We run car body lines in several plants and repair our machines ourselves. We need a floor-mounted six-axis spot welding robot with its harness of cables and hoses and a servo scissor gun; the drive cabinet and weld timer are ordered separately.

1. Volume is 1,500 a year. The cost aim is €40,000 each to make, without the cabinet.
2. It carries 200 kg, gun included, with the centre of mass up to 350 mm beyond the tool flange and 200 mm off its axis.
3. The wrist centre reaches at least 2,350 mm from the upright turning axis. It works all round its base, with no dead sector.
4. It returns to a spot within 0.3 mm.
5. The three main axes reach 80 deg/s and the wrist axes 100 deg/s.
6. With the harness fitted, the wrist bends 100° either way. The forearm roll and the tool each turn 160° either way.
7. The gun reaches 700 mm in from a sheet edge, opens 200 mm and presses with 4 kN. It welds with 10 kA for 0.3 s every 4 s, over three shifts.
8. Arm and gun together weigh no more than 1,500 kg.
9. It bolts to our floor plates with eight M20, at x ±254, y ±322 mm and x ±320, y ±262 mm from the turning axis. The tool flange is ISO 9409-1-125-6-M10, and electrode caps are 16 mm to ISO 5821. We supply 200 V three-phase for the drives, 400 V for welding and water at 3 bar.
10. It knows its position after a power cut. Our fitters can change any axis motor without taking the arm's links apart.
11. It stands in weld spatter and dust.
12. The maker has machining, gear cutting, grinding, sheet metal, welding, painting and assembly, and buys castings, forgings, mouldings, heat treatment, springs, electronics and standard drives.

**Design reasoning**

**What 200 kg does at full reach**

I set the shoulder 285 mm ahead of the turning axis, the lower arm at 1,150 mm, and the wrist centre 1,225 mm forward of the elbow and 250 mm above it. With the lower arm 76° forward, the wrist reaches 285 + 1,150 sin 76° + 1,250 = 2,651 mm.

The flange lies 250 mm beyond the wrist centre, so the load's centre is 600 mm out and, with its 200 mm offset, 632 mm from the wrist centre. With that lever level, its moments are:

- Shoulder: 200 × 9.81 × (1.116 + 1.250 + 0.632) = 5.9 kN m
- Elbow: 200 × 9.81 × 1.88 = 3.7 kN m
- Wrist bend: 200 × 9.81 × √(0.60² + 0.20²) = 1.24 kN m
- Tool axis: 200 × 9.81 × 0.20 = 0.39 kN m

I call the axes S (turning), L (shoulder), U (elbow), R (forearm roll), B (bend) and T (tool).

**Choices that set the layout**

| Question | Chosen | Alternative, and why it loses |
|---|---|---|
| Shoulder load | Three nested springs in a pivoting can | A counterweight 0.6 m behind the axis needs 1,100 kg to give the same 6.6 kN m, which breaks the mass limit. A gas spring needs its charge kept up. |
| Wrist motors | Above the elbow axis, behind the forearm, driving three concentric shafts | At the wrist, their 34.5 kg adds 34.5 × 9.81 × 1.15 = 0.39 kN m to U, and they sit in the spatter. |
| Reducers | Cycloidal units with their own main bearings | One arcminute of play in a planetary box moves the wrist 0.77 mm at full reach. |
| S motor | 152.5 mm off centre, through a 24:98 gear pair | On the axis, it blocks the way for the cables. |
| S stop | A dog that swings between two blocks | A fixed stop takes its own width out of the full circle. |

**Torque on each axis**

Three 3.7 kW motors (23.5 N m rated, 70 N m peak) drive S, L and U. Three 1.3 kW motors (8.3 and 23.3 N m) drive the wrist. Two motor sizes for six axes help the cost aim and the spares store. Output torque is motor torque × ratio × 0.85.

| Axis | Ratio | Rated / peak, N m | Need |
|---|---|---|---|
| S | 200 | 3,997 / 11,905 | No gravity load; peak torque gives the load alone 11,905 / (200 × 3.28²) = 5.5 rad/s² |
| L | 261 | 5,213 / 15,530 | About 5,900 after the balancer, estimated, worst pose |
| U | 249 | 4,974 / 14,816 | About 5,000, estimated: 3,690 for the load, the rest for forearm, wrist and harness |
| R, B | 189 | 1,336 / 3,751 | 1,240, plus the wrist's own weight |
| T | 114 | 807 / 2,265 | 390 |

The load alone exceeds L's rated torque, so the balancer is needed. Its springs have 24, 18 and 14 mm wire and a combined rate of 86 N/mm. At full forward lean they are compressed 363 mm and pull 31 kN on a 212 mm lever, which gives 6.6 kN m. With the arm upright the rod passes almost through the shoulder axis and gives practically no moment. The springs stand on steps that centre them, and the middle one is wound left-handed so that they can't interlock.

The L reducer drives the lower arm by friction under fifteen M12 and six M16 screws of class 12.9. With friction at 0.15 they hold about 23 kN m, against a peak of 15.5.

**Iron castings and a light forearm**

The lower arm is a box section with 10 mm walls. One casting also gives it the balancer's fork, the stop blocks and both reducer seats. A weldment would need these fitted and welded 1,500 times a year, so the cost aim favours casting.

The forearm is aluminium, because its weight acts on both the elbow and the shoulder. Its thinnest tube is 146 mm outside and 126 mm inside. The load bends it there with 200 × 9.81 × 1.32 = 2.6 kN m, which is 19 MPa.

| Pieces | Material | Process, and what it asks of the shape |
|---|---|---|
| Base, turret, lower arm, elbow casing, wrist base, yoke, balancer can and lid | Ductile iron | Sand cast with cores; 3 mm stock on machined faces, openings for core prints |
| Forearm, gun adapter, gun bracket | Aluminium A356 | Sand cast; bracket pockets open one way |
| Wrist covers, drum end, adapter disc | Aluminium A356 | Gravity die cast; drafted, no undercuts, 2 mm stock |
| Spur gears, B and T shafts | 16MnCr5 | Turned, gears hobbed, case-hardened, ground at the seats |
| R shaft, cross shafts, balancer rod | 42CrMo4 | Turned and ground; rod hard-chromed |
| Springs | Spring steel | Coiled, ends ground, preset and shot-peened |
| Guards, boxes, harness brackets | Mild steel | Mostly laser-cut, then bent or rolled; 2 mm guards, 4 to 8 mm brackets |
| Gun arms | Aluminium 6061-T6 | Plasma-cut with stock, milled all round |
| Bus bar, shunt bar | Copper | Plasma-cut and drilled; bus bar cranked |

Motors, reducers, bearings, mitre gears, seals, transformer, gun actuator, connectors and the backup cells' cover are bought.

**A gun that carries current and force**

The caps lie 880 mm ahead of the pivot, and 785 mm of throat is clear in front of the gun's body and bracket. On the wrist's side the harness conduit bows further forward, to about 450 mm from the tool axis. The jaw opens 15° from closed, about 225 mm at the caps.

When closed, the 16 kN actuator acts on a 246 mm lever: 16 × 246 / 880 = 4.5 kN at the caps. Pressing with 4 kN takes 14.3 kN. The actuator is rated at 6 kN steady, so it can press for 4 × (6 / 14.3)² = 0.7 s of each 4 s.

The welding circuit is laid out for 12 kA. For 0.3 s in 4 s that heats like 12 × √(0.3 / 4) = 3.3 kA steady, or 4.1 A/mm² in the 16 × 50 mm bus bar. Laminate bushes keep current from bypassing the work through the pivots. A 6 mm insulating disc, with sleeves round its screws, keeps it out of the wrist's bearings.

**Cables and hoses past three turning joints**

At S, six motor cables rise through a tube of 70 mm bore. They are clamped in the base and again at the top of the tube. Between the two they lie in a loose loop of 1.0 to 1.3 m, so 180° of turn twists them by 180 deg/m at most, against a rating of 360. The weld harness rolls round the base in a cable chain behind sheet guards.

The three drive shafts fill the middle of the forearm, so the weld harness goes round it. It lies in a drum of 146 mm inner radius as a loop whose fold rolls as R turns. It is laid out for 205° either way, and two bows of conduit beyond it for 120° of bend and 180° at the tool.

**Assembly and repair**

1. Lay the slack loop while the base is open, then fit the S reducer with its cable tube, and the turret.
2. Fit the L reducer, lower arm and L motor.
3. Close the balancer in a press and pin it with the arm upright.
4. Add the elbow, the forearm with its shafts and wrist base, the wrist motors and drum, then the yoke and its gears.
5. Fit guards and brackets, hang the gun, and clamp the harness.

Each motor comes out with its own pinion or input gear. The link must be propped first, because the brake is inside the motor. Props for the loaded links must come with the robot, and their strength has to be worked out. A pin or gauge in the zeroing holes marks the axis's zero while its encoder is set; at 6 mm it can't carry a link.

The encoders' backup cells sit on the left side of the base's tower, under a cover with four screws. Inside the tower they would lie behind the weld supply box, and a fitter would have to reach past 400 V for them.

**Check against the brief**

| Need | Verdict |
|---|---|
| 1,500 a year, €40,000 | Not costed yet: quotes and shop times must still be added up. Castings and two motor sizes serve it |
| 200 kg at the stated offset | To be tested. T is within its rated torque; R and B are close to theirs, U is at its limit, and L is about 13% over in its worst pose |
| Reach; all round | Met: 2,651 mm; ±180° |
| 0.3 mm | To be tested |
| 80 and 100 deg/s | To be tested. Gearing is set for 90 to 95 and 120 to 190 deg/s, but the motors then turn at 3,200 to 3,900 rpm, where torque is reduced. The motors' torque curves must first show that enough is left at 80 and 100 deg/s |
| Wrist travel with harness | To be tested. The joints turn further, and the harness is laid out for bend 120°, roll 205°, tool 180° |
| Gun reach | Met on narrow flanges, with 785 mm; missed on panels that extend far toward the wrist, where the conduit's bow stops them at about 620 mm. The bow must be led within 620 + 450 − 700 = 370 mm of the tool axis, and trials must show that the wrist keeps its travel |
| Gun opening, force | Met: 225 mm, 4.5 kN |
| 10 kA, three shifts | To be tested for heating. Whether the transformer drives 10 kA round so deep a gun has to be worked out from the circuit's impedance |
| 1,500 kg | Not shown yet. The budget is 1,250 kg, but the pieces may add up to about 1,365 kg, only 9% under the limit. Their masses must be summed and the first robot weighed |
| Floor, flange, caps, supplies | Met: eight 22 mm holes at your places, six M10 on a 125 mm circle, 16 mm caps, 200 V drives and a 400 V transformer. Open for water: the pressure lost at 4 l/min in each circuit must be calculated and stay below 3 bar |
| Position after a power cut | Met: absolute encoders with battery backup |
| Motor change | Missed so far. Every motor comes out with the links left together, but the props that must hold them have still to be designed and proved strong enough |
| Spatter and dust | To be tested |

The robot still has these weak spots:

- L and U rely on the duty cycle to stay cool. This stays open: I need your working cycle to work out their r.m.s. torque, and an axis that exceeds its rated torque needs a larger motor.
- The 22 mm cable in the slack loop bends to about 80 mm radius, only 3.6 times its diameter. Moving robot cable commonly needs 7.5 times or more, which the 12 and 14 mm cables beside it miss too. The room under the reducer allows no wider bend, so all these must be split into cables of at most 10 mm or the base made taller, and the harness then needs a life test.
- The balancer still pulls 14 kN with the arm upright, so removing it takes a jack screw. That jack comes with every robot. It bolts to the seat of the can's rear cover, where three M8 screws take 14 / 3 = 4.7 kN each. The springs stay compressed in the can even off the arm. The lid's screws therefore have a pin in their sockets, which keeps ordinary keys out, and a label beside them says that the lid may be opened only in a press.

The model that follows has neither the conduit's new way nor the props yet, and the balancer's jack and the label on its lid are missing from it too. I won't release it until all four are in and the open points above are settled.

design.py (build123d, millimetres) builds the pieces and their assembly, and ends with product, the parts list, where each made piece names the folder of its shop programs. Its other words: bodies: what moves as one, the first standing still; joins: how the copies of a body hold; joints: a tree, each at 0 in the pose drawn; stops: copies that meet at the end of a range; loops: pins that close a linkage; couples: gears, screws, belts and cables; followers: pushed along until they touch; springs: their two ends; cables: drawn only; order: each copy with the way it comes from, and how far; show: about six seconds of the product at work; stands: false if it is held, hung or bolted down; mounted: what a wall, door or bench holds; pushed: stays until it is moved on; yearly: how many are made in a year; spec: the ratings, loads, sizes and flows of such a product; drives: what moves each axis; tools: tool points with their payload; tolerances: datums, sizes and fits that matter, by piece. Part 1 of 6:

FILE: design.py
import contextlib
import functools
import math
from dataclasses import dataclass, replace

from build123d import *


# ---------------------------------------------------------------- links and pose
SHOULDER_X, SHOULDER_Z = 285, 650
LOWER_ARM, ELBOW_RISE, FOREARM, HAND = 1150, 250, 1225, 250
LEAN, ROLL, BEND, TURN = 60, -17, 36, 15

# ---------------------------------------------------------------- shop sizes
STOCK, DIE_STOCK, DRAFT, BREAK, PLAY, TIGHT = 3, 2, 1.5, 0.5, 0.04, 0.02
SPIGOT_PLAY, RING_FIT, CUP_FIT = 0.1, 0.01, 0.02  # of a large spigot in its seat; how tight the ring of a ball bearing and the cup of a needle bearing sit
PITCH = {3: 0.5, 4: 0.7, 5: 0.8, 6: 1, 8: 1.25, 10: 1.5, 12: 1.75, 16: 2, 20: 2.5, 24: 3}
TAP_DRILL = {3: 2.5, 4: 3.3, 5: 4.2, 6: 5, 8: 6.8, 10: 8.5, 12: 10.2, 16: 14, 20: 17.5, 24: 21}
CLEARANCE = {3: 3.4, 4: 4.5, 5: 5.5, 6: 6.6, 8: 9, 10: 11, 12: 13.5, 16: 17.5, 20: 22}
CAP_HEAD = {3: 5.5, 4: 7, 5: 8.5, 6: 10, 8: 13, 10: 16, 12: 18, 16: 24, 20: 30}
COUNTERBORE = {5: 10, 6: 11, 8: 15, 10: 18, 12: 20, 16: 26, 20: 33}
DRILL_POINT, PILOT_POINT = 140, 118
PLAIN_LEAD, RING_LEAD = (BREAK, 45), (2.5, 30)  # length and slope of a seat's lead-in; the long one lets an O-ring in
BRACKET_T, BAR_T = 5, 8  # of the plates and the bars that carry the harness
FIXTURE_HOLE = 9  # for the screws that hold a casting on the machine's table
KEY_W, KEY_L, KEY_SEAT, KEY_WAY = 6, 18, 3.5, 2.8  # DIN 6885 A; the hollow shafts have no wall for a larger key, so the gears are shrunk on, and bought hubs are keyed to order

CUTS = []  # the machined features of the piece last built; the programs are written from them
CHIPS = []  # what is still to come off the casting in hand
HERE = Location()


# ---------------------------------------------------------------- frames and patterns
def frame(origin, z, x):
    return Plane(origin, x_dir=x, z_dir=z).location


def up(z, x=0, y=0):
    return Pos(x, y, z)


def down(z, x=0, y=0):
    return Pos(x, y, z) * Rot(180, 0, 0)


def spot(place, x=0, y=0, z=0):
    return [round(v, 4) for v in (place * Pos(x, y, z)).position]


def way(place, x=0, y=0, z=1):
    return [round(v, 6) for v in (place * Pos(x, y, z)).position - place.position]


def polar(radius, angle):
    return radius * math.cos(math.radians(angle)), radius * math.sin(math.radians(angle))


def ring(radius, count, first=0):
    return tuple(polar(radius, first + 360 * k / count) for k in range(count))


def arc(radius, *angles):
    return tuple(polar(radius, a) for a in angles)


def corners(w, h, x=0, y=0):
    return tuple((x + i * w / 2, y + j * h / 2) for i, j in ((1, 1), (-1, 1), (-1, -1), (1, -1)))


def mirrored(points):
    """A half outline above the x axis, completed below it."""
    return [*points, *((p[0], -p[1], *p[2:]) for p in reversed(points) if p[1])]


# ---------------------------------------------------------------- sketches and features
def outline(points):
    """A face through corners (x, y), or (x, y, radius) where the corner is rounded."""
    ends = []
    if sum(a[0] * b[1] - b[0] * a[1] for a, b in zip(points, [*points[1:], points[0]])) < 0:
        points = points[::-1]
    for before, here, after in zip([points[-1], *points], points, [*points[1:], points[0]]):
        p = Vector(here[:2])
        if len(here) < 3:
            ends.append((p, None, p))
            continue
        a, b = (Vector(before[:2]) - p).normalized(), (Vector(after[:2]) - p).normalized()
        half = math.radians(a.get_angle(b)) / 2
        leg = here[2] / math.tan(half)
        ends.append((p + a * leg, p + (a + b).normalized() * (here[2] / math.sin(half) - here[2]), p + b * leg))
    edges = []
    for (start, middle, end), following in zip(ends, [*ends[1:], ends[0]]):
        if middle is not None:
            edges.append(Edge.make_three_point_arc(start, middle, end))
        if (following[0] - end).length > 1e-6:
            edges.append(Edge.make_line(end, following[0]))
    return Face(Wire(edges))


def disc(d, x=0, y=0):
    return Face(Wire.make_circle(d / 2, Plane((x, y, 0))))


def panel(w, h, r=0, x=0, y=0):
    return outline([(*p, r) if r else p for p in corners(w, h, x, y)])


def hexagon(flats):
    return outline(list(ring(flats / math.sqrt(3), 6)))


def sector(inner, outer, first, last, r):
    """A piece of a ring with rounded corners."""
    with BuildSketch() as sketch:
        Circle(outer)
        Circle(inner, mode=Mode.SUBTRACT)
        add(outline([(0, 0), *arc(3 * outer, *(first + (last - first) * k / 4 for k in range(5)))]), mode=Mode.INTERSECT)
        fillet(sketch.vertices(), r)
    return sketch.face()


def blended(faces, r=0):
    """Overlapping faces as one, its corners rounded."""
    with BuildSketch() as sketch:
        for face in faces:
            add(face)
        if r:
            tangents = lambda v: [e % t for e in sketch.edges() for t in (0, 1) if (e @ t - Vector(v)).length < 1e-4]
            fillet([v for v in sketch.vertices() if len(t := tangents(v)) == 2 and abs(t[0].dot(t[1])) < 0.999], r)
    return sketch.face()


def slab(face, z0, z1, on=HERE, edge=0, taper=0, mode=Mode.ADD):
    """Extrudes a face from z0 to z1; edge rounds the rim at z1, taper draws the walls in toward it."""
    start = up(z0) * face
    if z1 < z0 and taper:
        start = -start
    solid = extrude(start, abs(z1 - z0), dir=(0, 0, z1 - z0), taper=taper, mode=Mode.PRIVATE).solid()
    if edge:
        solid = solid.fillet(edge, solid.faces().sort_by(Axis.Z)[-1 if z1 > z0 else 0].edges())
    add(on * solid, mode=mode)


def rods(d, spots, z0, z1, on=HERE, mode=Mode.ADD):
    add([on * Solid.make_cylinder(d / 2, abs(z1 - z0), Plane((x, y, min(z0, z1)))) for x, y in spots], mode=mode)


def revolved(profile, on=HERE, mode=Mode.ADD):
    """Revolves corners (radius, z) or (radius, z, fillet) about z."""
    add(on * revolve(Plane.XZ * outline(profile), Axis.Z, mode=Mode.PRIVATE), mode=mode)


def steps(*rows):
    """Corners of a stepped shaft or bore, from rows (diameter, z from, z to)."""
    return [p for d, z0, z1 in rows for p in ((d / 2, z0), (d / 2, z1))]


def lathe_profile(outside, inside=(), c=BREAK):
    """Closes an outside and a bore, both listed with z rising, and chamfers the square outer corners."""
    points = [*outside, *(list(inside)[::-1] or [(0, outside[-1][1]), (0, outside[0][1])])]
    out = []
    for before, here, after in zip([points[-1], *points], points, [*points[1:], points[0]]):
        p = Vector(here[:2])
        a, b = Vector(before[:2]) - p, Vector(after[:2]) - p
        if here[0] > (9 if here in inside else 0) and a.cross(b).Z < 0 and abs(a.dot(b)) < 1e-6 and min(a.length, b.length) > 1.5 * c:
            out += [tuple(p + v.normalized() * c)[:2] for v in (a, b)]
        else:
            out.append(here)
    return out


def turned(outside, inside=(), c=BREAK):
    CUTS.append(dict(kind="turned", profile=lathe_profile(outside, inside, c)))
    revolved(CUTS[-1]["profile"])


def groove(d, z0, z1, bore=0):
    """A groove to the diameter d; bore: it lies in a bore of that size."""
    CUTS.append(dict(kind="groove", d=d, z0=z0, z1=z1, bore=bore))
    open_side = 0 if bore else d
    revolved([(d / 2, z0), (open_side, z0), (open_side, z1), (d / 2, z1)], mode=Mode.SUBTRACT)


def ground(d, z0, z1):
    """A length of a shaft that the wheel takes down to a size of its own."""
    CUTS.append(dict(kind="ground", d=d, z0=z0, z1=z1))
    revolved([(d / 2, z0), (d / 2 + 1, z0), (d / 2 + 1, z1), (d / 2, z1)], mode=Mode.SUBTRACT)


def cast(body, core=None):
    """The raw casting, with its stock: the body less the core, whose ends stand out as prints."""
    CUTS.append(dict(kind="cast", body=body, core=core))
    add(body)
    if core:
        add(core, mode=Mode.SUBTRACT)


@contextlib.contextmanager
def machining():
    """All that is milled and drilled on a casting comes off at the end, in one cut."""
    CHIPS.append([])
    yield
    add(CHIPS.pop(), mode=Mode.SUBTRACT)


def remove(solids):
    if CHIPS:
        CHIPS[-1] += solids
    else:
        add(solids, mode=Mode.SUBTRACT)


def mill(on, shape, depth=0, above=STOCK + 1, spots=((0, 0),), name="FACE"):
    """Mills a diameter or an outline, from above the plane down to depth below it."""
    CUTS.append(dict(kind="mill", on=on, shape=shape, depth=depth, above=above, spots=spots, name=name))
    face = shape if isinstance(shape, Face) else disc(shape)
    remove([on * Solid.extrude(up(-depth, x, y) * face, (0, 0, depth + above)) for x, y in spots])


def seat(on, d, depth, name, above=STOCK + 1, spots=((0, 0),), lead=PLAIN_LEAD):
    """A bored H7 seat with its lead-in."""
    length, slope = lead
    mouth = d / 2 + length * math.tan(math.radians(slope))
    mill(on, d, depth, above, spots, name)
    CUTS[-1] |= dict(fit=True, lead=lead, mouth=mouth)
    remove([on * Solid.make_cone(d / 2, mouth, length, Plane((x, y, -length))) for x, y in spots])


def drill(on, spots, d, depth, name="HOLES", tap=0, thread=0, ream=False, above=0, point=DRILL_POINT):
    """Drilled holes, full diameter to depth; tap: a thread of that size, so deep."""
    CUTS.append(dict(kind="drill", on=on, spots=spots, d=d, depth=depth, tap=tap, thread=thread, ream=ream, above=above, name=name))
    mouth = [(tap / 2, above), (tap / 2, -thread), (d / 2, -thread)] if tap else [(d / 2, above)]
    tip = d / 2 / math.tan(math.radians((PILOT_POINT if ream else point) / 2))
    hole = Solid.revolve(Plane.XZ * outline([(0, above), *mouth, (d / 2, -depth), (0, -depth - tip)]), 360, Axis.Z)
    remove([on * Pos(x, y) * hole for x, y in spots])


def tap(on, spots, size, thread, name="TAPPED HOLES", beyond=0, point=DRILL_POINT, above=0):
    drill(on, spots, TAP_DRILL[size], thread + max(2 * PITCH[size], beyond), name, size, thread, above=above, point=point)


def zeroing_hole(on, depth=10, spots=((0, 0),)):
    """Each axis has one in both its links; at the axis' zero a pin or a stepped gauge enters both, and the encoder is set"""
    drill(on, spots, 6, depth, "ZEROING HOLE", ream=True, above=1)


@dataclass(frozen=True)
class Screws:
    """A pattern of screws on a joint face, whose z points to the heads; grip is what they clamp."""
    name: str
    face: Location
    spots: tuple
    size: int
    length: float
    grip: float
    head: str = "ISO4762"

    def on(self, place):
        return replace(self, face=place * self.face)

    def within(self, place):
        return self.on(place.inverse())

    @property
    def thread(self):
        return self.length - self.grip + 2 * PITCH[self.size]

    @property
    def places(self):
        return [self.face * up(self.grip, x, y) for x, y in self.spots]


def clearance_holes(*patterns, sink=0):
    """Through holes for the screws; sink: a counterbore or spot face that reaches so far above the heads' seat."""
    for s in patterns:
        drill(s.face * up(s.grip), s.spots, CLEARANCE[s.size], s.grip + 0.5, s.name + " holes", above=sink)
        if sink:
            mill(s.face * up(s.grip), COUNTERBORE[s.size], 0, sink, s.spots, s.name + " seats")


def tapped_holes(*patterns, through=0, beyond=0, point=DRILL_POINT, above=0):
    """Threads for the screws; through: the thickness of a wall that is tapped right through."""
    for s in patterns:
        tap(s.face, s.spots, s.size, through + 2 * PITCH[s.size] if through else s.thread, s.name + " threads", beyond, point, above)


def cut_holes(*patterns):
    """Laser-cut holes for the screws."""
    for s in patterns:
        rods(CLEARANCE[s.size], s.spots, -0.2, s.grip + 0.2, s.face, Mode.SUBTRACT)


def flat(face, t, on=HERE):
    CUTS.append(dict(kind="sheet", on=on * frame((0, 0, 0), (0, -1, 0), (1, 0, 0)), t=t, path=[(-2000, 0), (2000, 0)]))
    slab(face, 0, t, on)


def folded(path, t, z0, z1, on=HERE):
    """Sheet along a path of corners, its thickness to the left, bent at an inner radius of one thickness, or one and a half in plate."""
    r = t if t < BAR_T else 1.5 * t
    CUTS.append(dict(kind="sheet", on=on, t=t, r=r, path=path))
    ways = [(Vector(b) - Vector(a)).normalized() for a, b in zip(path, path[1:])]
    near, far = [], []
    for p, a, b in zip(path, [ways[0], *ways], [*ways, ways[-1]]):
        q = Vector(p) + Vector(-a.Y - b.Y, a.X + b.X) * (t / (1 + a.dot(b)))
        left = a.cross(b).Z
        near.append((*p, r + t if left > 0 else r) if abs(left) > 1e-6 else p)
        far.append((q.X, q.Y, r if left > 0 else r + t) if abs(left) > 1e-6 else (q.X, q.Y))
    slab(outline(near + far[::-1]), z0, z1, on)


def rolled(radius, t, first, last, z0, z1):
    """Sheet rolled round z, between two angles."""
    CUTS.append(dict(kind="rolled", radius=radius, t=t, first=first, last=last))
    revolve(Rot(0, 0, first) * (Plane.XZ * panel(t, z1 - z0, 0, radius + t / 2, (z0 + z1) / 2)), Axis.Z, last - first)


def on_shell(radius, angle, z):
    return frame((*polar(radius, angle), z), (*polar(1, angle), 0), (0, 0, 1))


def radial(name, radius, angles, z, size, length, grip):
    """Button screws round a shell."""
    return [Screws(name, on_shell(radius, a, z), ((0, 0),), size, length, grip, "ISO7380") for a in angles]


def grease_nipple(name, face, x=0, y=0):
    return Screws(name, face, ((x, y),), 8, 6, 0, "grease nipple")


def drain_plug(face, x=0, y=0):
    """It lies beyond the gears from the nipple, and is taken out while fresh grease is pumped through them"""
    return Screws("Drain plug", face, ((x, y),), 8, 8, 0, "slotted plug")


def key_place(d, z):
    """Where a key lies on the +x side of a shaft: on the floor of its seat, along the shaft."""
    return frame((d / 2 - KEY_SEAT, 0, z), (1, 0, 0), (0, 0, 1))


def key_face(length=KEY_L):
    return panel(length, KEY_W, KEY_W / 2)


def key_seat(d, z):
    mill(key_place(d, z) * up(KEY_SEAT), key_face(), KEY_SEAT, 1, name="KEY SEAT")


def keyway(d, z0, z1, w=KEY_W, rise=KEY_WAY):
    CUTS.append(dict(kind="broach", w=w, to=d / 2 + rise, z0=z0, z1=z1))
    slab(panel(d / 2 + rise, w, 0, (d / 2 + rise) / 2), z0, z1, mode=Mode.SUBTRACT)


def half_tooth(module, teeth, radius, backlash):
    """Half the angle of a 20 degree involute tooth at a radius, in degrees."""
    pitch, pressure = module * teeth / 2, math.radians(20)
    roll = math.acos(min(pitch * math.cos(pressure) / radius, 1))
    return math.degrees((math.pi * module / 2 - backlash) / (2 * pitch) + math.tan(pressure) - pressure - math.tan(roll) + roll)


def spur_teeth(module, teeth, z0, z1):
    """Hobbed gaps, with a tooth on +x. The flanks are drawn as they are when honed after hardening, which a gear shop does"""
    backlash, pitch = 0.025 * module, module * teeth / 2
    CUTS.append(dict(kind="hob", module=module, teeth=teeth, z0=z0, z1=z1, backlash=backlash))
    root, foot, tip = pitch - 1.25 * module, pitch - 0.9 * module, pitch + 1.1 * module
    radii = [foot + (tip - foot) * f for f in (0, 0.2, 0.45, 0.7, 1)]
    flank = [polar(r, 180 / teeth - half_tooth(module, teeth, r, backlash)) for r in radii]
    other, floor = [(x, -y) for x, y in flank], (root, 0.6 * flank[0][1])
    gap = Face(Wire([*(Edge.make_three_point_arc(*side[k:k + 3]) for side in (flank, other) for k in (0, 2)), Edge.make_line(flank[-1], other[-1]),
                     *Wire.make_polygon([other[0], (root, -floor[1]), floor, flank[0]], close=False).edges()]))
    cutter = Solid.extrude(up(z0 - 1) * gap, (0, 0, z1 - z0 + 2))
    add([Rot(0, 0, (k + 0.5) * 360 / teeth) * cutter for k in range(teeth)], mode=Mode.SUBTRACT)


def in_mesh(gear, teeth, mate, mate_teeth, contact):
    """The mate's place, turned so that its teeth lie in the gear's gaps at the point of contact."""
    a, b = (Vector(spot(p.inverse(), *contact)) for p in (gear, mate))
    same = Vector(way(gear, -a.Y, a.X, 0)).dot(Vector(way(mate, -b.Y, b.X, 0))) > 0
    phase = math.degrees(math.atan2(a.Y, a.X)) * teeth / 360 * (1 if same else -1) + 0.5
    return mate * Rot(0, 0, (math.degrees(math.atan2(b.Y, b.X)) - phase * 360 / mate_teeth) % (360 / mate_teeth))


# ---------------------------------------------------------------- the frames of the axes
ACROSS = frame((0, 0, 0), (0, -1, 0), (1, 0, 0))  # x forward, y up, z to the robot's right
ALONG = frame((0, 0, 0), (1, 0, 0), (0, 1, 0))  # x to the left, y up, z forward
SHOULDER = Pos(SHOULDER_X, 0, SHOULDER_Z) * ACROSS
ARM = SHOULDER * Rot(0, 0, 90 + LEAN)  # x along the lower arm
HEAD = Pos(LOWER_ARM, 0)  # axis U in the lower arm
ELBOW = Pos(spot(ARM * HEAD)) * ACROSS
TUBE = frame((0, ELBOW_RISE, 0), (1, 0, 0), (0, 0, -1))  # axis R in the elbow casing
FORE = ELBOW * TUBE
WRIST = Pos(spot(FORE, z=FOREARM)) * Rot(ROLL, 0, 0)
NECK = Pos(-FOREARM, 0, 0) * ALONG  # axis R in the wrist base
SIDE = frame((0, 0, 0), (0, 1, 0), (1, 0, 0))  # axis B in the wrist base and the yoke, z to the left
YOKE = WRIST * Rot(0, BEND, 0)
NOSE = Rot(0, 90, 0)  # axis T in the yoke
FLANGE = YOKE * NOSE * Rot(0, 0, TURN)
TOOL = FLANGE * up(HAND)


# ---------------------------------------------------------------- servo motors, bought with brake and absolute encoder
@dataclass(frozen=True)
class Motor:
    square: float
    flange: float
    pilot: float
    circle: float
    screw: int
    shaft: float
    shaft_length: float
    key: float
    stator: float
    brake: float
    rotor: float

    def screws(self, name, length):
        return Screws(name, HERE, ring(self.circle / 2, 4, 45), self.screw, length, self.flange)

    def plug(self, which):
        """Where the power, brake or encoder lead leaves its plug, and its way."""
        out = self.square / 2
        return {"power": ((0, -out - 44, self.brake + 12), (0, 0, 1)), "brake": ((out * 0.45, -out - 14, self.brake + 8), (0, 0, 1)),
                "encoder": ((0, -out - 6, self.brake + 46), (0, 0, 1))}[which]


MAIN_MOTOR = Motor(180, 18, 114.3, 200, 12, 35, 76, 10, 124, 195, 96)
WRIST_MOTOR = Motor(130, 14, 110, 145, 8, 24, 46, 8, 130, 198, 68)
PILOT_DEPTH, ENCODER_D, ENCODER_H, MOTOR_KEY_RISE = 5, 90, 32, 3
SHAFT_SCREW, SHAFT_THREAD = 8, 22  # in the end of each motor shaft


def make_stator(m):
    with BuildPart() as p:
        half, flute = m.square / 2, CAP_HEAD[m.screw] + 12
        slab(panel(m.square, m.square, 16), 0, m.flange, edge=2)
        rods(m.pilot - PLAY, [(0, 0)], 1 - PILOT_DEPTH, 0)
        with BuildSketch(mode=Mode.PRIVATE) as frame_section:
            add(panel(m.square - 6, m.square - 6, half * 0.42))
            with PolarLocations(m.circle / 2, 4, 45):
                Circle(flute / 2, mode=Mode.SUBTRACT)
        slab(frame_section.face(), m.flange, m.stator)
        for turn in range(4):
            slab(panel(14, half * 0.8, 0, half), m.flange + 10, m.stator - 30, Rot(0, 0, 90 * turn), mode=Mode.SUBTRACT)
        rods(m.square - 12, [(0, 0)], m.flange, m.stator)
        rods(CLEARANCE[m.screw], ring(m.circle / 2, 4, 45), 0, m.flange, mode=Mode.SUBTRACT)
        tie_bolts, head = ring(half + 2, 4, 56), m.screw - 1
        rods(head, tie_bolts, m.stator, m.stator + 0.6 * head)
        for x, y in tie_bolts:
            slab(hexagon(head / 2), m.stator + 2, m.stator + head, Pos(x, y), mode=Mode.SUBTRACT)
        rods(m.rotor + 2, [(0, 0)], m.flange + 6, m.stator - 10, mode=Mode.SUBTRACT)
        rods(m.shaft + 0.1, [(0, 0)], -PILOT_DEPTH, m.stator, mode=Mode.SUBTRACT)
    return p.part


def make_rotor(m):
    with BuildPart() as p:
        revolved(lathe_profile(steps((m.shaft, -m.shaft_length, m.flange + 7), (m.rotor, m.flange + 7, m.stator - 11), (m.shaft, m.stator - 11, m.stator + 26),
                                     (m.rotor, m.stator + 26, m.stator + 32), (12, m.stator + 32, m.brake + 14))))
        slab(panel(2 * MOTOR_KEY_RISE + 4, m.key - PLAY, 0, m.shaft / 2 - 2), 4 - m.shaft_length, -14)
        rods(SHAFT_SCREW, [(0, 0)], -m.shaft_length, SHAFT_THREAD - m.shaft_length, mode=Mode.SUBTRACT)
    return p.part


def make_brake(m):
    """The finned brake housing, with the elbow plugs for power and brake."""
    with BuildPart() as p:
        half = m.square / 2
        revolved([(0, m.stator), (half - 5, m.stator), (half - 5, m.stator + 20), (half - 13, m.stator + 24), (half - 13, m.brake, 5), (0, m.brake)])
        fin = Solid.extrude(Plane.XZ * outline([(half - 15, m.stator + 20), (half - 5.5, m.stator + 20), (half - 5.5, m.brake - 10), (half - 15, m.brake - 6)]), (0, 2.5, 0))
        step = 400 / half
        add([Rot(0, 0, side + k * step) * fin for side in (0, 90, 180) for k in range(-int(30 / step), int(30 / step) + 1)])
        if m is MAIN_MOTOR:
            rods(11, ring(half - 24, 4, 45), m.brake - 1, m.brake + 5)
        slab(panel(half * 1.04, 34, 5, half * 0.1, 19 - half), m.stator + 8, m.brake - 8)
        outward = frame((0, 0, 0), (0, -1, 0), (1, 0, 0))
        for which, d, drop in (("power", 34, 56), ("brake", 15, 36)):
            (x, y, z), _ = m.plug(which)
            rods(d, [(x, z - drop)], half - 6, -y, outward)
            add(Solid.make_sphere(d / 2 + 1, Plane((x, y, z - drop)), -90, 90))
            rods(d - 4, [(x, y)], z - drop, z)
        rods(m.rotor + 6, [(0, 0)], m.stator, m.stator + 25.8, mode=Mode.SUBTRACT)
        rods(m.rotor + 2, [(0, 0)], m.stator, m.stator + 32.2, mode=Mode.SUBTRACT)
        rods(14, [(0, 0)], m.stator, m.brake, mode=Mode.SUBTRACT)
    return p.part


def make_encoder(m):
    with BuildPart() as p:
        (x, y, z), _ = m.plug("encoder")
        slab(blended([disc(ENCODER_D), panel(44, 30, 0, 0, 8 - ENCODER_D / 2)], 5), m.brake, m.brake + ENCODER_H, edge=4)
        rods(16, [(x, m.brake + 18)], ENCODER_D / 2, -y, frame((0, 0, 0), (0, -1, 0), (1, 0, 0)))
        slab(panel(20, 18, 3, x, y), m.brake + 8, z, edge=2)
        rods(ENCODER_D - 26, [(0, 0)], m.brake + 6, m.brake + ENCODER_H - 4, mode=Mode.SUBTRACT)
        rods(12.1, [(0, 0)], m.brake, m.brake + 6, mode=Mode.SUBTRACT)
        cap_screws, sunk = ring(ENCODER_D / 2 - 3, 4, 45), m.brake + 14
        rods(11, cap_screws, sunk, m.brake + ENCODER_H, mode=Mode.SUBTRACT)
        rods(5.5, cap_screws, sunk, sunk + 3)
    return p.part


def motor_seat(m, screws, on, passage, depth, through=0, margin=5):
    """The machined face, pilot and threads for a motor, whose body lies along z."""
    mill(on, panel(m.square + 2 * margin, m.square + 2 * margin, 14), name="MOTOR FACE")
    seat(on, m.pilot, PILOT_DEPTH, "MOTOR PILOT", 0)
    if passage:
        mill(on, passage, depth, 0, name="PINION PASSAGE")
    tapped_holes(screws.on(on), through=through)


# ---------------------------------------------------------------- two-stage cycloidal reducers, bought
@dataclass(frozen=True)
class Reducer:
    """Its output lies toward +z. case: rows (diameter, z from, z to)."""
    ratio: int
    case: tuple
    carrier: float
    face: float
    hub: float
    case_screws: Screws
    carrier_screws: tuple

    @property
    def back(self):
        return self.case[0][1]

    @property
    def spigot(self):
        return self.case[0][0]

    @property
    def mount(self):
        return self.case[0][2]


def clusters(radius, first, *angles):
    return tuple(polar(radius, first + 120 * k + a) for k in range(3) for a in angles)


L_CLUSTER, U_CLUSTER = 20, 60
S_REDUCER = Reducer(49, ((376, 150, 200), (452, 200, 238), (388, 238, 280)), 368, 286, 136, Screws("S case screw", up(200), ring(210, 16, 11.25), 12, 45, 25),
                    (Screws("S carrier screw", up(286), arc(168, 140, *range(200, 341, 20)), 16, 70, 44), Screws("S deck screw", up(286), arc(168, 40, 160), 16, 90, 60)))
L_REDUCER = Reducer(261, ((328, -22, 8), (370, 8, 38), (326, 38, 90)), 284, 98, 55, Screws("L case screw", up(8), ring(174, 16, 11.25), 12, 50, 30),
                    (Screws("L carrier screw", up(98), clusters(122, L_CLUSTER, -22, -11, 0, 11, 22), 12, 50, 28), Screws("L inner screw", up(98), clusters(92, L_CLUSTER, -10, 10), 16, 55, 28)))
U_REDUCER = Reducer(249, ((280, 186, 236), (326, 236, 252), (278, 252, 302)), 244, 310, 55, Screws("U case screw", up(236), ring(152, 16, 11.25), 12, 35, 16),
                    (Screws("U carrier screw", up(310), clusters(100, U_CLUSTER, -19.5, -6.5, 6.5, 19.5) + clusters(77, U_CLUSTER, -17, 0, 17), 12, 45, 26),))
R_REDUCER = Reducer(101, ((160, 921, 935), (212, 935, 1030)), 148, 1043, 66, Screws("R case screw", up(935), ring(92, 12, 15), 10, 110, 92),
                    (Screws("R carrier screw", up(1043), ring(62, 12, 15), 10, 30, 15),))
B_REDUCER = Reducer(101, ((224, -162, -142), (184, -142, -92)), 160, -80, 44, Screws("B case screw", down(-142), ring(102, 12, 15), 8, 35, 20),
                    (Screws("B carrier screw", down(-80), ring(64, 12), 10, 85, 68),))
T_REDUCER = Reducer(61, ((134, 178, 196), (170, 196, 212), (136, 212, 227)), 120, 232, 34, Screws("T case screw", up(196), ring(77, 12, 15), 8, 35, 16),
                    (Screws("Flange screw", up(232), ring(51, 12, 15), 10, 25, 7.5),))
S_MOTOR_SCREWS, L_MOTOR_SCREWS, U_MOTOR_SCREWS = (MAIN_MOTOR.screws(f"{axis} motor screw", 35) for axis in "SLU")
WRIST_MOTOR_SCREWS = WRIST_MOTOR.screws("Wrist motor screw", 30)
INPUT_SCREW = Screws("Input gear screw", down(-MAIN_MOTOR.shaft_length), ((0, 0),), SHAFT_SCREW, 60, 44)
S_DRAIN = drain_plug(on_shell(S_REDUCER.case[1][0] / 2, 0, 212))
R_DRAIN = drain_plug(on_shell(R_REDUCER.case[1][0] / 2, 0, 1008))
CASE_PORTS = {S_REDUCER.case: S_DRAIN, R_REDUCER.case: R_DRAIN}
O_RING, O_RING_STRETCH = 3, 1.02  # seals each case's spigot. Flat faces of the gear chambers take liquid gasket, and threads that open into them sealant; neither is drawn


def pin_ring(r):
    """The case's ring of pins, which stands between the two main bearings: bore, from, to."""
    middle = (r.back + r.case[-1][2]) / 2
    return r.carrier - 8, middle - 12, middle + 12


def o_ring_seat(r):
    """Diameter and level of the O-ring on the case's spigot."""
    d, z0, z1 = r.case[1] if r is B_REDUCER else r.case[0]
    return d, z0 + 8 if r is B_REDUCER else z1 - 7


def make_reducer_case(r):
    with BuildPart() as p:
        bore, z0, z1 = pin_ring(r)
        d, level = o_ring_seat(r)
        outside = steps(*((size - SPIGOT_PLAY * (size == d), a, b) for size, a, b in r.case))
        revolved(lathe_profile(outside, steps((r.carrier + 0.1, r.back, z0), (bore, z0, z1), (r.carrier + 0.1, z1, r.case[-1][2])), 1))
        revolved(list(corners(2 * 0.8 * O_RING, 1.35 * O_RING, d / 2, level)), mode=Mode.SUBTRACT)
        s = r.case_screws
        rods(CLEARANCE[s.size], s.spots, 0, s.grip, s.face, Mode.SUBTRACT)
        rods(COUNTERBORE[s.size], s.spots, s.grip, s.grip + s.size + 2, s.face, Mode.SUBTRACT)
        if port := CASE_PORTS.get(r.case):
            rods(port.size, port.spots, bore / 2 - r.case[1][0] / 2 - 1, 1, port.face, Mode.SUBTRACT)
        if r is B_REDUCER:  # an end wall carries the input, and is open behind it for the press's anvil; the carrier's screws pass through it
            slab(disc(r.carrier + 4) - disc(r.hub - 4), r.back, r.back + 1.8)
            rods(20, r.carrier_screws[0].spots, 0, 90, Rot(0, 0, -BEND) * r.carrier_screws[0].face, Mode.SUBTRACT)
    return p.part


def make_reducer_carrier(r):
    with BuildPart() as p:
        bore, z0, z1 = pin_ring(r)
        outside = steps((r.carrier - SPIGOT_PLAY, r.back + 2, z0 - 0.1), (bore - 1, z0 - 0.1, z1 + 0.1), (r.carrier - SPIGOT_PLAY, z1 + 0.1, r.face))
        revolved(lathe_profile(outside, steps((r.hub + 0.1, r.back + 2, r.face)), 1))
        if r not in (L_REDUCER, U_REDUCER):
            rods(r.hub + 9, [(0, 0)], z1 - 10.1, z1 + 0.1, mode=Mode.SUBTRACT)
        for s in r.carrier_screws:
            if r is B_REDUCER:
                rods(CLEARANCE[s.size], s.spots, 0, s.grip, s.face, Mode.SUBTRACT)
                rods(COUNTERBORE[s.size], s.spots, s.grip, s.grip + 20, s.face, Mode.SUBTRACT)
            else:
                rods(s.size, s.spots, -s.thread, 0, s.face, Mode.SUBTRACT)
        if r is S_REDUCER:
            rods(TUBE_SCREWS.size, TUBE_SCREWS.spots, -TUBE_SCREWS.thread, 0, TUBE_SCREWS.face, Mode.SUBTRACT)
    return p.part


def make_o_ring(r):
    with BuildPart() as p:
        d, level = o_ring_seat(r)
        Torus(d / 2 - 0.3 * O_RING, O_RING / 2)
    return p.part


def input_collar(r):
    z = pin_ring(r)[2]
    revolved([*steps((r.hub + 8, z - 10, z)), *steps((r.hub - 2, z - 10, z))[::-1]])


def make_main_input(r, motor_z):
    """The input gear of L or U, bored for the motor's shaft and key; a screw draws it on, and it comes out with the motor."""
    with BuildPart() as p:
        m = MAIN_MOTOR
        end = motor_z + m.shaft_length
        head = end + INPUT_SCREW.grip
        revolved(lathe_profile(steps((r.hub, motor_z + 8, r.face - 12)),
                               steps((m.shaft + PLAY, motor_z + 8, end), (CLEARANCE[SHAFT_SCREW], end, head), (COUNTERBORE[SHAFT_SCREW], head, r.face - 12))))
        keyway(m.shaft, motor_z + 8, end, m.key, MOTOR_KEY_RISE + 0.3)
    return p.part


def make_stub_input(r, d, z0, z1, key_z):
    """The input shaft of B or T, with a keyed stub for its bevel gear."""
    with BuildPart() as p:
        rows = [(r.hub, r.back + 2.2, z0 - SHIM), (d, z0 - SHIM, z1)] if r is B_REDUCER else [(d, z0, z1 + SHIM), (r.hub, z1 + SHIM, r.face - 8)]
        revolved(lathe_profile(steps(*rows)))
        input_collar(r)
        key_seat(d, key_z)
    return p.part


# ---------------------------------------------------------------- standard parts
PAD_D, PAD_H, NIPPLE_H, FITTING_H, REDUCER_STEM, ELBOW_H, ELBOW_REACH = 36, 12, 36, 19, 60, 20, 42
SHIM, SHIMS = 1, {20: 28, 35: 45}  # DIN 988; each mitre gear's mesh is set by the one behind it
HOSE, CORE = 12, 12  # a water hose, and one core of the weld cable


def elbow_tail(height, foot):
    """A forged water elbow on the z axis, with a swivel nut and a crimped ferrule toward +x, bored from foot."""
    tail = up(height) * ALONG
    revolved([(0, 4), (7, 4), (7, height - 11), (9, height - 9), (9, height + 10, 6), (0, height + 10)])
    revolved(lathe_profile(steps((12, 0, 22), (HOSE + 3, 22, ELBOW_REACH))), tail)
    slab(hexagon(17), 12, 20, tail)
    rods(7, [(0, 0)], foot, height + 4, mode=Mode.SUBTRACT)
    rods(6, [(0, 0)], 0, ELBOW_REACH, tail, Mode.SUBTRACT)


@functools.cache
def make_screw(head, size, length):
    with BuildPart() as p:
        r, shank = size / 2, [(0, -length), (size / 2 - 0.6, -length), (size / 2, 0.6 - length), (size / 2, 0)]
        if head.startswith("ISO4762"):
            revolved([*shank, (CAP_HEAD[size] / 2, 0), (CAP_HEAD[size] / 2, 0.9 * size), (0.44 * CAP_HEAD[size], size), (0, size)])
            slab(hexagon(round(0.83 * size)), 0.45 * size, size, mode=Mode.SUBTRACT)
            if head.endswith("pin"):  # it keeps ordinary keys out
                rods(2.5, [(0, 0)], 0.4 * size, 0.85 * size)
        elif head == "ISO7380":
            revolved([*shank, (1.75 * r, 0), (1.75 * r, 0.16 * r), (1.45 * r, 0.7 * r), (0.7 * r, 1.1 * r), (0, 1.1 * r)])
            slab(hexagon(0.62 * size), 0.4 * r, size, mode=Mode.SUBTRACT)
        elif head == "ISO4026":
            revolved([*shank, (0, 0)])
            slab(hexagon(r), -r, 0, mode=Mode.SUBTRACT)
        elif head == "ISO4017":
            revolved([*shank, (0, 0)])
            slab(hexagon(CAP_HEAD[size]), 0, 0.625 * size)
        elif head == "slotted plug":
            revolved([*shank, (size, 0), (size, 1.5), (r, 4), (0, 4)])
            slab(panel(2 * size, 2), 2, 4, mode=Mode.SUBTRACT)
        elif head == "grease nipple":
            revolved([*shank, (r, 5), (2.2, 6), (2.2, 8), (3.25, 10), (2, 12.5), (0, 12.5)])
            slab(hexagon(size + 1), 0, 4.5)
        elif head == "hose nipple":
            revolved([*shank[1:], (r + 1, 8), (r + 1, 22), (r, 22), (r, NIPPLE_H), (3, NIPPLE_H), (3, -length)])
            slab(hexagon(size + 7) - disc(6), 0, 10)
        elif head in ("hose elbow", "reducing elbow"):  # its tail points to +x
            stem = [(0, -REDUCER_STEM), (5, -REDUCER_STEM), (5, -length)] if head == "reducing elbow" else shank[:2]
            revolved([*stem, *shank[2:], (0, 0)])
            slab(hexagon(size + 7), 0, 8)
            elbow_tail(ELBOW_H, stem[0][1])
        elif head == "push-in fitting":
            revolved([*shank[1:], (5.9, 0), (5.9, 16.5), (5, 16.5), (5, FITTING_H), (3, FITTING_H), (3, 2), (1.5, 2), (1.5, -length)])
            slab(hexagon(12) - disc(6), 0, 4)
        else:  # a polyurethane pad on a stud
            revolved([*shank, (PAD_D / 2, 0), (PAD_D / 2 - 2, PAD_H, 3), (0, PAD_H)])
    return p.part


def make_nut(size, insert=0):
    with BuildPart() as p:
        slab(hexagon(CAP_HEAD[size]), 0, 0.9 * size)
        if insert:
            revolved([(0, 0.9 * size), (0.7 * size, 0.9 * size), (0.6 * size, 0.9 * size + insert), (0, 0.9 * size + insert)])
        rods(size, [(0, 0)], 0, size + insert, mode=Mode.SUBTRACT)
    return p.part


PANEL_NUTS, GLAND_H, GLAND_THREAD = {16: 22, 30: 36, 32: 36, 40: 46}, 38, 12  # thread x 1.5, and across flats
UNION, UNION_TAIL, UNION_BEND, GLAND_BEND, GLAND_REACH = 16, 40, 34, 66, 50


def make_panel_nut(size):
    with BuildPart() as p:
        slab(hexagon(PANEL_NUTS[size]), -5, 0, Rot(0, 0, 30))
        rods(size, [(0, 0)], -5, 0, mode=Mode.SUBTRACT)
    return p.part


def make_gland(size, cable_d):
    """It stands on a wall at z = 0, and grips the cable."""
    with BuildPart() as p:
        r = PANEL_NUTS[size] / 2 - 1
        revolved([(0, -GLAND_THREAD), (size / 2, -GLAND_THREAD), (size / 2, 0), (r, 0), (r, GLAND_H, 5), (0, GLAND_H)])
        for z0, z1 in ((0, 6), (14, 26)):
            slab(hexagon(PANEL_NUTS[size]), z0, z1, Rot(0, 0, 30))
        rods(cable_d, [(0, 0)], -GLAND_THREAD, GLAND_H, mode=Mode.SUBTRACT)
    return p.part


def make_elbow_gland(size, cable_d):
    """A hinged elbow on a wall at z = 0, with a ribbed coupling ring, and a cap nut toward +x that grips the cable."""
    with BuildPart() as p:
        r, sweep = size / 2 + 2, 26
        outlet, pivot = up(GLAND_BEND) * ALONG, Axis((sweep, 0, GLAND_BEND - sweep), (0, 1, 0))
        revolved(steps((size, -GLAND_THREAD, 0), (2 * r + 5, 0, 8), (2 * r, 8, 12), (2 * r + 6, 12, 32), (2 * r, 32, GLAND_BEND - sweep), (cable_d + 4, GLAND_BEND - sweep, -GLAND_THREAD)))
        rods(3, ring(r + 3.5, 16), 12, 32, mode=Mode.SUBTRACT)
        revolve(up(GLAND_BEND - sweep) * (disc(2 * r) - disc(cable_d + 4)), pivot, 90)
        revolved([*steps((2 * r, sweep, sweep + 6)), (r + 2, sweep + 6), (r + 2, GLAND_REACH, 5), (cable_d / 2, GLAND_REACH), (cable_d / 2 + 2, sweep)], outlet)
    return p.part


def make_union():
    """A bulkhead union with a hose tail on each side of the wall; the outer one is an elbow, toward +x."""
    with BuildPart() as p:
        revolved(lathe_profile(steps((HOSE - 2, -UNION_TAIL, -16), (UNION, -16, 20))))
        slab(hexagon(PANEL_NUTS[UNION]), 0, 8)
        slab(hexagon(19), 11, 19)
        elbow_tail(UNION_BEND, -UNION_TAIL)
    return p.part


def make_round_socket():
    """A keyed circular bulkhead socket with its plug, on a wall at z = 0."""
    with BuildPart() as p:
        revolved(lathe_profile(steps((SOCKET_D, -SOCKET_TAIL, 0), (38, 0, 6), (32, 6, 16), (39, 16, 40), (30, 40, 62), (22, 62, 74)), c=1))
    return p.part


SOCKET_D, SOCKET_TAIL = 30, 17
CIRCLIPS = {20: (1.2, 19, 1.3, 4, 2.6), 30: (1.5, 28.6, 1.6, 5, 3.5), 35: (1.5, 33, 1.6, 5.6, 3.9)}  # DIN 471: thickness, groove, its width, lugs, ring


def circlip_grooves(d, *levels):
    for z in levels:
        groove(CIRCLIPS[d][1], z - 0.05, z - 0.05 + CIRCLIPS[d][2])


def make_circlip(d):
    t, floor, _, lug, width = CIRCLIPS[d]
    with BuildPart() as p:
        r = floor / 2
        slab(disc(floor + 1.6 * width, 0, 0.2 * width), 0, t)
        slab(panel(3 * lug, lug + 2, 1, 0, 1.6 - r - lug / 2), 0, t)
        rods(floor, [(0, 0)], 0, t, mode=Mode.SUBTRACT)
        slab(panel(0.9 * lug, d, 0, 0, -d / 2), 0, t, mode=Mode.SUBTRACT)
        rods(2, [(j * lug, 1.6 - r - 0.7 * lug) for j in (1, -1)], 0, t, mode=Mode.SUBTRACT)
    return p.part


def make_key():
    with BuildPart() as p:
        slab(key_face(), 0, KEY_W)
    return p.part


def make_sleeve(bore, d, width):
    """A needle bearing, a plain bush, a washer or a dowel."""
    with BuildPart() as p:
        revolved(lathe_profile(steps((d, 0, width)), steps((bore, 0, width)) if bore else (), 0.3))
    return p.part


def make_race(size, outer):
    """One ring of a bearing (bore, outside, width); the balls are drawn as a rib on the inner ring."""
    bore, d, width = size
    with BuildPart() as p:
        land, crest = bore + 0.36 * (d - bore), bore + 0.72 * (d - bore)
        rib = lambda gap: steps((land + gap, 0, 0.25 * width - gap / 2), (crest + gap, 0.25 * width - gap / 2, 0.75 * width + gap / 2), (land + gap, 0.75 * width + gap / 2, width))
        revolved([*steps((d, 0, width)), *rib(0.1)[::-1]] if outer else [*rib(0), *steps((bore, 0, width))[::-1]])
    return p.part


def make_seal(bore, d, width):
    """A sprung lip seal, DIN 3760 A; its lip is drawn into the shaft."""
    with BuildPart() as p:
        r = bore / 2
        revolved([(r + 1.5, 0), (d / 2, 0), (d / 2, width), (d / 2 - 1.5, width), (d / 2 - 1.5, 2), (r + 3, 2), (r + 3, width - 1), (r + 1, width - 1), (r - 0.1, width - 2.5)])
    return p.part


def make_grommet(d, cables):
    """Squeezed into a bore below z = 0, it grips the cables, given as (diameter, x, y)."""
    with BuildPart() as p:
        revolved([(0, -20), (d / 2 - 1, -20), (d / 2 + 0.2, -17), (d / 2 + 0.2, 0), (d / 2 + 4, 0), (d / 2 + 4, 4, 2), (0, 4)])
        for size, x, y in cables:
            rods(size, [(x, y)], -20, 4, mode=Mode.SUBTRACT)
    return p.part


def make_bevel(module, teeth, face, bore, hub, back):
    """One gear of a lapped mitre pair: the apex at the origin, a tooth and the keyway on +x. It is bought with a set screw over its key, which isn't drawn"""
    with BuildPart() as p:
        r, slant = module * teeth / 2, math.sqrt(0.5)
        toe = 1 - face / (r / slant)
        heel = lambda rise, k=1: (k * (r + rise * slant), k * (r - rise * slant))
        root = heel(-1.6 * module, toe)
        revolved([(bore / 2, root[1]), root, heel(module, toe), heel(module), heel(-2 * module), (hub / 2, heel(-2 * module)[1]), (hub / 2, back), (bore / 2, back)])
        virtual = teeth / slant
        rises = [f * module for f in (-1.25, -0.6, 0, 0.6, 1.4)]
        halves = [math.radians(180 / virtual - half_tooth(module, virtual, r / slant + rise, 0.02 * module)) * (r / slant + rise) for rise in rises]
        inner, outer = ([(heel(rise, k)[0], k * side * half, heel(rise, k)[1]) for side in (1, -1) for rise, half in list(zip(rises, halves))[::side]] for k in (toe - 0.06, 1.06))
        walls = [(inner[k - 1], inner[k], outer[k], outer[k - 1]) for k in range(len(inner))]
        cutter = Solid(Shell([Face(Wire.make_polygon(points)) for points in (inner, outer, *walls)]))
        add([Rot(0, 0, (k + 0.5) * 360 / teeth) * cutter for k in range(teeth)], mode=Mode.SUBTRACT)
        keyway(bore, 0, back)
    return p.part


def make_mitre_pinion():
    """Its long hub has its key behind the needle bearing in the shaft, and two threads in its face take a puller."""
    with BuildPart() as p:
        add(make_bevel(*LONG_MITRE))
        rods(6, ring(23, 2, 90), 30, 49, mode=Mode.SUBTRACT)
    return p.part


# ---------------------------------------------------------------- base
PLATE_R, PLATE_Z, SOLE_Z, FOOT_X, FOOT_Y = 335, 35, 5, 380, 366
FOOT = [(135, 295), (250, FOOT_Y, 20), (FOOT_X, FOOT_Y, 26), (FOOT_X, 300, 20), (300, 130)]
SIDE_PAD = [(-205, -270), (-196, -357, 10), (-116, -357, 8), (-62, -306, 8), (-62, -270)]  # the base is pushed with it against a stop on the floor plate

ANCHORS = ((254, 322), (320, 262))  # 22 through, for M20
TRANSPORT_HOLES, LOCATING_HOLES = ((356, 342), (308, 342), (332, 308)), ((284, 296),)
DRUM_R, DRUM_WALL = 236, 15
FLOOR_T, FLOOR_HOLE = 10, 140  # the floor that the motor harness's slack loop lies on
GUARD_R, GUARD_T, GUARD_TOP, RIM_TOP = 312, 2, 294, 62
TOWER_X, TOWER_FRONT, TOWER_W, TOWER_Z, TUNNEL_Z, BLOCK_Z = -497, -385, 224, 318, 158, 365
DOG_X, DOG_L, DOG_T, DOG_W, DOG_PIN, DOG_PIN_DEPTH = -458, 118, 20, 46, 28, 30
DOG_PIN_FIT, FLANGE_FIT = 0.05, 0.06  # how tight the dog's pin and the cable tube's flange are pressed
DOG_SWING, DOG_REST = 30, -25  # to either block, and where the turret leaves it at the end of its range
REAR = frame((TOWER_X, 0, 0), (-1, 0, 0), (0, -1, 0))  # the tower's rear face: x to the right, y up
DOG_SEAT = up(TOWER_Z + 6, DOG_X)
DOG = DOG_SEAT * up(0.5) * Rot(0, 0, DOG_REST)
BOX_W, BOX_L, BOX_Z0, BOX_SEAM, BOX_Z1, SHEET = 204, 210, 166, 215, 292, 2
DUCT_Y, DUCT_X0, DUCT_X1 = -246, -470, -250
BASE_FIXTURE = arc(272, *range(-135, 136, 30))
GUARD_SCREWS = [radial("Guard screw", GUARD_R, angles, 50, 6, 12, GUARD_T) for angles in ((8, 54, 100, 144), (-8, -48, -88, -124))]
GUARD_ENDS, GUARD_LAP = (148, -129), 7
REAR_GUARD_SCREWS = [Screws("Rear guard screw", on_shell(GUARD_R, a - math.copysign(GUARD_LAP / 2, a), 224), ((40, 0), (-40, 0)), 5, 12, 2 * GUARD_T, "ISO7380") for a in GUARD_ENDS]
PLATE_SCREWS = Screws("Connector plate screw", REAR, corners(186, 120, 0, 85), 6, 16, 4)
BOX_SCREWS = Screws("Box screw", REAR, corners(170, 84, 0, 229), 6, 16, SHEET)
DUCT_SCREWS = Screws("Duct screw", up(TUNNEL_Z), ((-365, -85), (-325, -85)), 6, 12, SHEET)
SHELF_SCREWS = Screws("Shelf screw", up(TUNNEL_Z), ((-458, -140), (-458, -205)), 5, 12, SHEET + 3)
SHELF_SIDE_SCREWS = Screws("Shelf side screw", ACROSS * up(TOWER_W / 2), ((-480, 179), (-453, 179)), 6, 12, 3)
DOG_SCREW = Screws("Dog screw", DOG_SEAT * up(DOG_T + 1), ((0, 0),), 10, 16, 4)
S_ZERO = polar(326, 157.5)
# the plate that closes the duct takes the water and the gun's plugs, and anchors the cable chain
COUPLING_T, COUPLING_Z = 6, 97
COUPLINGS = frame((DUCT_X0, 0, COUPLING_Z), (-1, 0, 0), (0, -1, 0))
BASE_UNIONS, GUN_SOCKETS = tuple((211, 27 * k - 40.5) for k in range(4)), ((165, 26), (165, -26))
COUPLING_SCREWS = Screws("Coupling plate screw", ACROSS * up(TOWER_W / 2), ((-446, COUPLING_Z + 44), (-446, COUPLING_Z - 44)), 6, 20, COUPLING_T)
DUCT_SIDE_SCREWS = Screws("Duct side screw", ACROSS * up(-DUCT_Y - SHEET), ((-272, COUPLING_Z + 30), (-272, COUPLING_Z - 30)), 5, 8, SHEET, "ISO7380")
CORE_WAY, CORE_WAY_D, CORE_SPOTS = ACROSS * up(TOWER_W / 2, -412, 112), 36, ring(8, 3, 90)  # where the weld cable's cores leave the tower
TUBE_SCREWS = Screws("Cable tube screw", down(S_REDUCER.back + 2), ring(80, 4, 45), 6, 20, 8)


def four(points):
    return tuple((i * x, j * y) for x, y in points for i in (1, -1) for j in (1, -1))


def base_body():
    with BuildPart() as p:
        flip = lambda points, i, j: [(i * x, j * y, *r) for x, y, *r in points]
        plan = blended([disc(2 * PLATE_R), *(outline(flip(FOOT, i, j)) for i in (1, -1) for j in (1, -1))], 30)
        slab(plan, SOLE_Z, PLATE_Z, taper=2, edge=3)
        slab(outline(SIDE_PAD), SOLE_Z, PLATE_Z, taper=2, edge=3)
        for i, j in four([(1, 1)]):
            slab(outline(flip([(232, 325, 14), (262, FOOT_Y - 4, 14), (FOOT_X - 4, FOOT_Y - 4, 24), (FOOT_X - 4, 300, 14), (335, 225, 14)], i, j)), SOLE_Z, -STOCK, taper=10)
        top = S_REDUCER.mount + STOCK
        revolved([(0, 20), (DRUM_R + 14, 20), (DRUM_R + 14, PLATE_Z), (DRUM_R, PLATE_Z, 10), (DRUM_R - 4, top, 3), (0, top)])
        revolved([(GUARD_R - 20, PLATE_Z - 1), (GUARD_R + STOCK + 1, PLATE_Z - 1), (GUARD_R + STOCK, RIM_TOP), (GUARD_R - 16, RIM_TOP, 3)])
        slab(panel(230, TOWER_W - 8, 10, -315), SOLE_Z, TUNNEL_Z, taper=1, edge=6)
        slab(panel(TOWER_FRONT - TOWER_X, TOWER_W, 8, (TOWER_X + TOWER_FRONT) / 2), SOLE_Z, TOWER_Z, edge=4)
        for j in (1, -1):
            flank = [(*spot(Pos(DOG_X, 0) * Rot(0, 0, DOG_SWING), along, DOG_W / 2 - 0.2)[:2], 5) for along in (90, 34)]
            slab(outline(flip([(-470, 106, 5), (flank[0][0], 106, 5), *flank, (-470, 52, 5)], 1, j)), TOWER_Z - 1, BLOCK_Z, taper=3, edge=3)
        rods(DOG_W, [(DOG_X, 0)], TOWER_Z - 1, TOWER_Z + 6 + STOCK)
        slab(outline([(TOWER_FRONT - 10, 40), (TOWER_FRONT - 10, 108), (S_ZERO[0] + 24, S_ZERO[1] + 13, 7.5)]), 283, 297)
    return p.part


def base_core():
    """The room under the reducer, and the cable way from the rear face into it."""
    with BuildPart() as p:
        inner, neck = DRUM_R - DRUM_WALL, S_REDUCER.spigot / 2 - STOCK
        hole, floor = FLOOR_HOLE / 2, SOLE_Z + FLOOR_T
        revolved([(0, -30), (hole - 2, -30), (hole, floor, 4), (inner, floor, 6), (inner - 3, 135, 20), (neck, 162, 6), (neck, 240), (0, 240)])
        slab(panel(164, 118, 16, 0, 84), -330, 30, REAR)
        slab(panel(TOWER_W - 64, 190, 16, 0, 190), -95, -16, REAR)
        slab(panel(120, 56, 16, 0, 229), -20, 30, REAR)
        rods(CORE_WAY_D, [(0, 0)], -40, 30, CORE_WAY)
    return p.part


def make_base():
    with BuildPart() as p, machining():
        cast(base_body(), base_core())
        mill(down(0), 230, spots=four([(305, 296)]), name="SOLES")
        top = up(S_REDUCER.mount)
        mill(top, 2 * DRUM_R + 14, name="REDUCER FACE")
        seat(top, S_REDUCER.spigot, 46, "REDUCER SEAT", 0, lead=RING_LEAD)
        tapped_holes(S_REDUCER.case_screws)
        mill(up(PLATE_Z), sector(GUARD_R, GUARD_R + 24, -157, GUARD_ENDS[0] + 2.5, 11), above=RIM_TOP - PLATE_Z + 1, name="GUARD SEAT")
        foot = up(PLATE_Z)
        drill(foot, four(ANCHORS), 22, PLATE_Z + 1, "ANCHOR HOLES")
        drill(foot, four(TRANSPORT_HOLES), 17.5, PLATE_Z + 1, "TRANSPORT HOLES")
        drill(foot, four(LOCATING_HOLES), 16, PLATE_Z + 1, "LOCATING HOLES", ream=True)
        mill(foot, 42, 2, 1, four(ANCHORS), "ANCHOR SPOT FACES")
        mill(foot, 30, 5, 1, four(TRANSPORT_HOLES), "TRANSPORT COUNTERBORES")
        drill(foot, BASE_FIXTURE, FIXTURE_HOLE, PLATE_Z, "FIXTURE")
        mill(DOG_SEAT, 56, name="DOG SEAT")
        seat(DOG_SEAT, DOG_PIN, DOG_PIN_DEPTH, "DOG PIN SEAT", 0)
        zeroing_hole(up(297, *S_ZERO), 15)
        drill(CELL_WAY, [(0, 0)], CELL_WAY_D, 33, "CELL CABLE HOLE")
        tapped_holes(PLATE_SCREWS, BOX_SCREWS, DUCT_SCREWS, SHELF_SIDE_SCREWS, COUPLING_SCREWS, CELL_SCREWS, STANDOFF_STUDS, EARTH_SCREW, BOND_SCREW, *GUARD_SCREWS[0], *GUARD_SCREWS[1])
        tapped_holes(clamp_screws(MOTOR_BUNDLE, LOOP_CLAMP * down(-FLOOR_T)), through=FLOOR_T)
    return p.part


def make_guard(side):
    """One side of the band behind which the weld harness loops."""
    with BuildPart() as p:
        rolled(GUARD_R, GUARD_T, *sorted(((0.1, -0.1)[side], GUARD_ENDS[side])), PLATE_Z + 1, GUARD_TOP)
        cut_holes(*GUARD_SCREWS[side], REAR_GUARD_SCREWS[side])
    return p.part


def make_rear_guard():
    """Closes the band over the tunnel, and laps both its sides."""
    with BuildPart() as p:
        rolled(GUARD_R + GUARD_T, GUARD_T, GUARD_ENDS[0] - GUARD_LAP, GUARD_ENDS[1] + GUARD_LAP + 360, TUNNEL_Z + 10, 280)
        cut_holes(*REAR_GUARD_SCREWS)
    return p.part


def make_coupling_plate():
    with BuildPart() as p:
        side = DUCT_Y + SHEET
        folded([(-436, -TOWER_W / 2), (DUCT_X0, -TOWER_W / 2), (DUCT_X0, side), (DUCT_X1 - 10, side)], COUPLING_T, COUPLING_Z - 56, COUPLING_Z + 56)
        for d, spots in ((UNION, BASE_UNIONS), (SOCKET_D, GUN_SOCKETS)):
            rods(d + 0.5, spots, -COUPLING_T - 0.2, 0.2, COUPLINGS, Mode.SUBTRACT)
        cut_holes(COUPLING_SCREWS)
        rods(10, COUPLING_SCREWS.spots, 100, 140, COUPLING_SCREWS.face, Mode.SUBTRACT)  # for the driver
        tapped_holes(DUCT_SIDE_SCREWS, clamp_screws(CONDUIT, CHAIN_CLAMPS[0]), through=COUPLING_T)
    return p.part


def make_duct():
    """Covers the weld harness between its sockets and the band."""
    with BuildPart() as p:
        folded([(DUCT_Y + SHEET, PLATE_Z + 6), (DUCT_Y + SHEET, TUNNEL_Z), (-70, TUNNEL_Z)], SHEET, DUCT_X0, DUCT_X1 + 24, ALONG)
        slab(disc(2 * GUARD_R + 8), TUNNEL_Z - 10, TUNNEL_Z + 10, mode=Mode.SUBTRACT)
        slab(panel(200, 60, 0, TOWER_FRONT - 97, -TOWER_W / 2 + 28), TUNNEL_Z - 10, TUNNEL_Z + 10, mode=Mode.SUBTRACT)
        slab(panel(60, 300, 0, DUCT_X1 + 30, -200), 0, TUNNEL_Z + 10, mode=Mode.SUBTRACT)
        cut_holes(DUCT_SCREWS, DUCT_SIDE_SCREWS, SHELF_SCREWS)
    return p.part
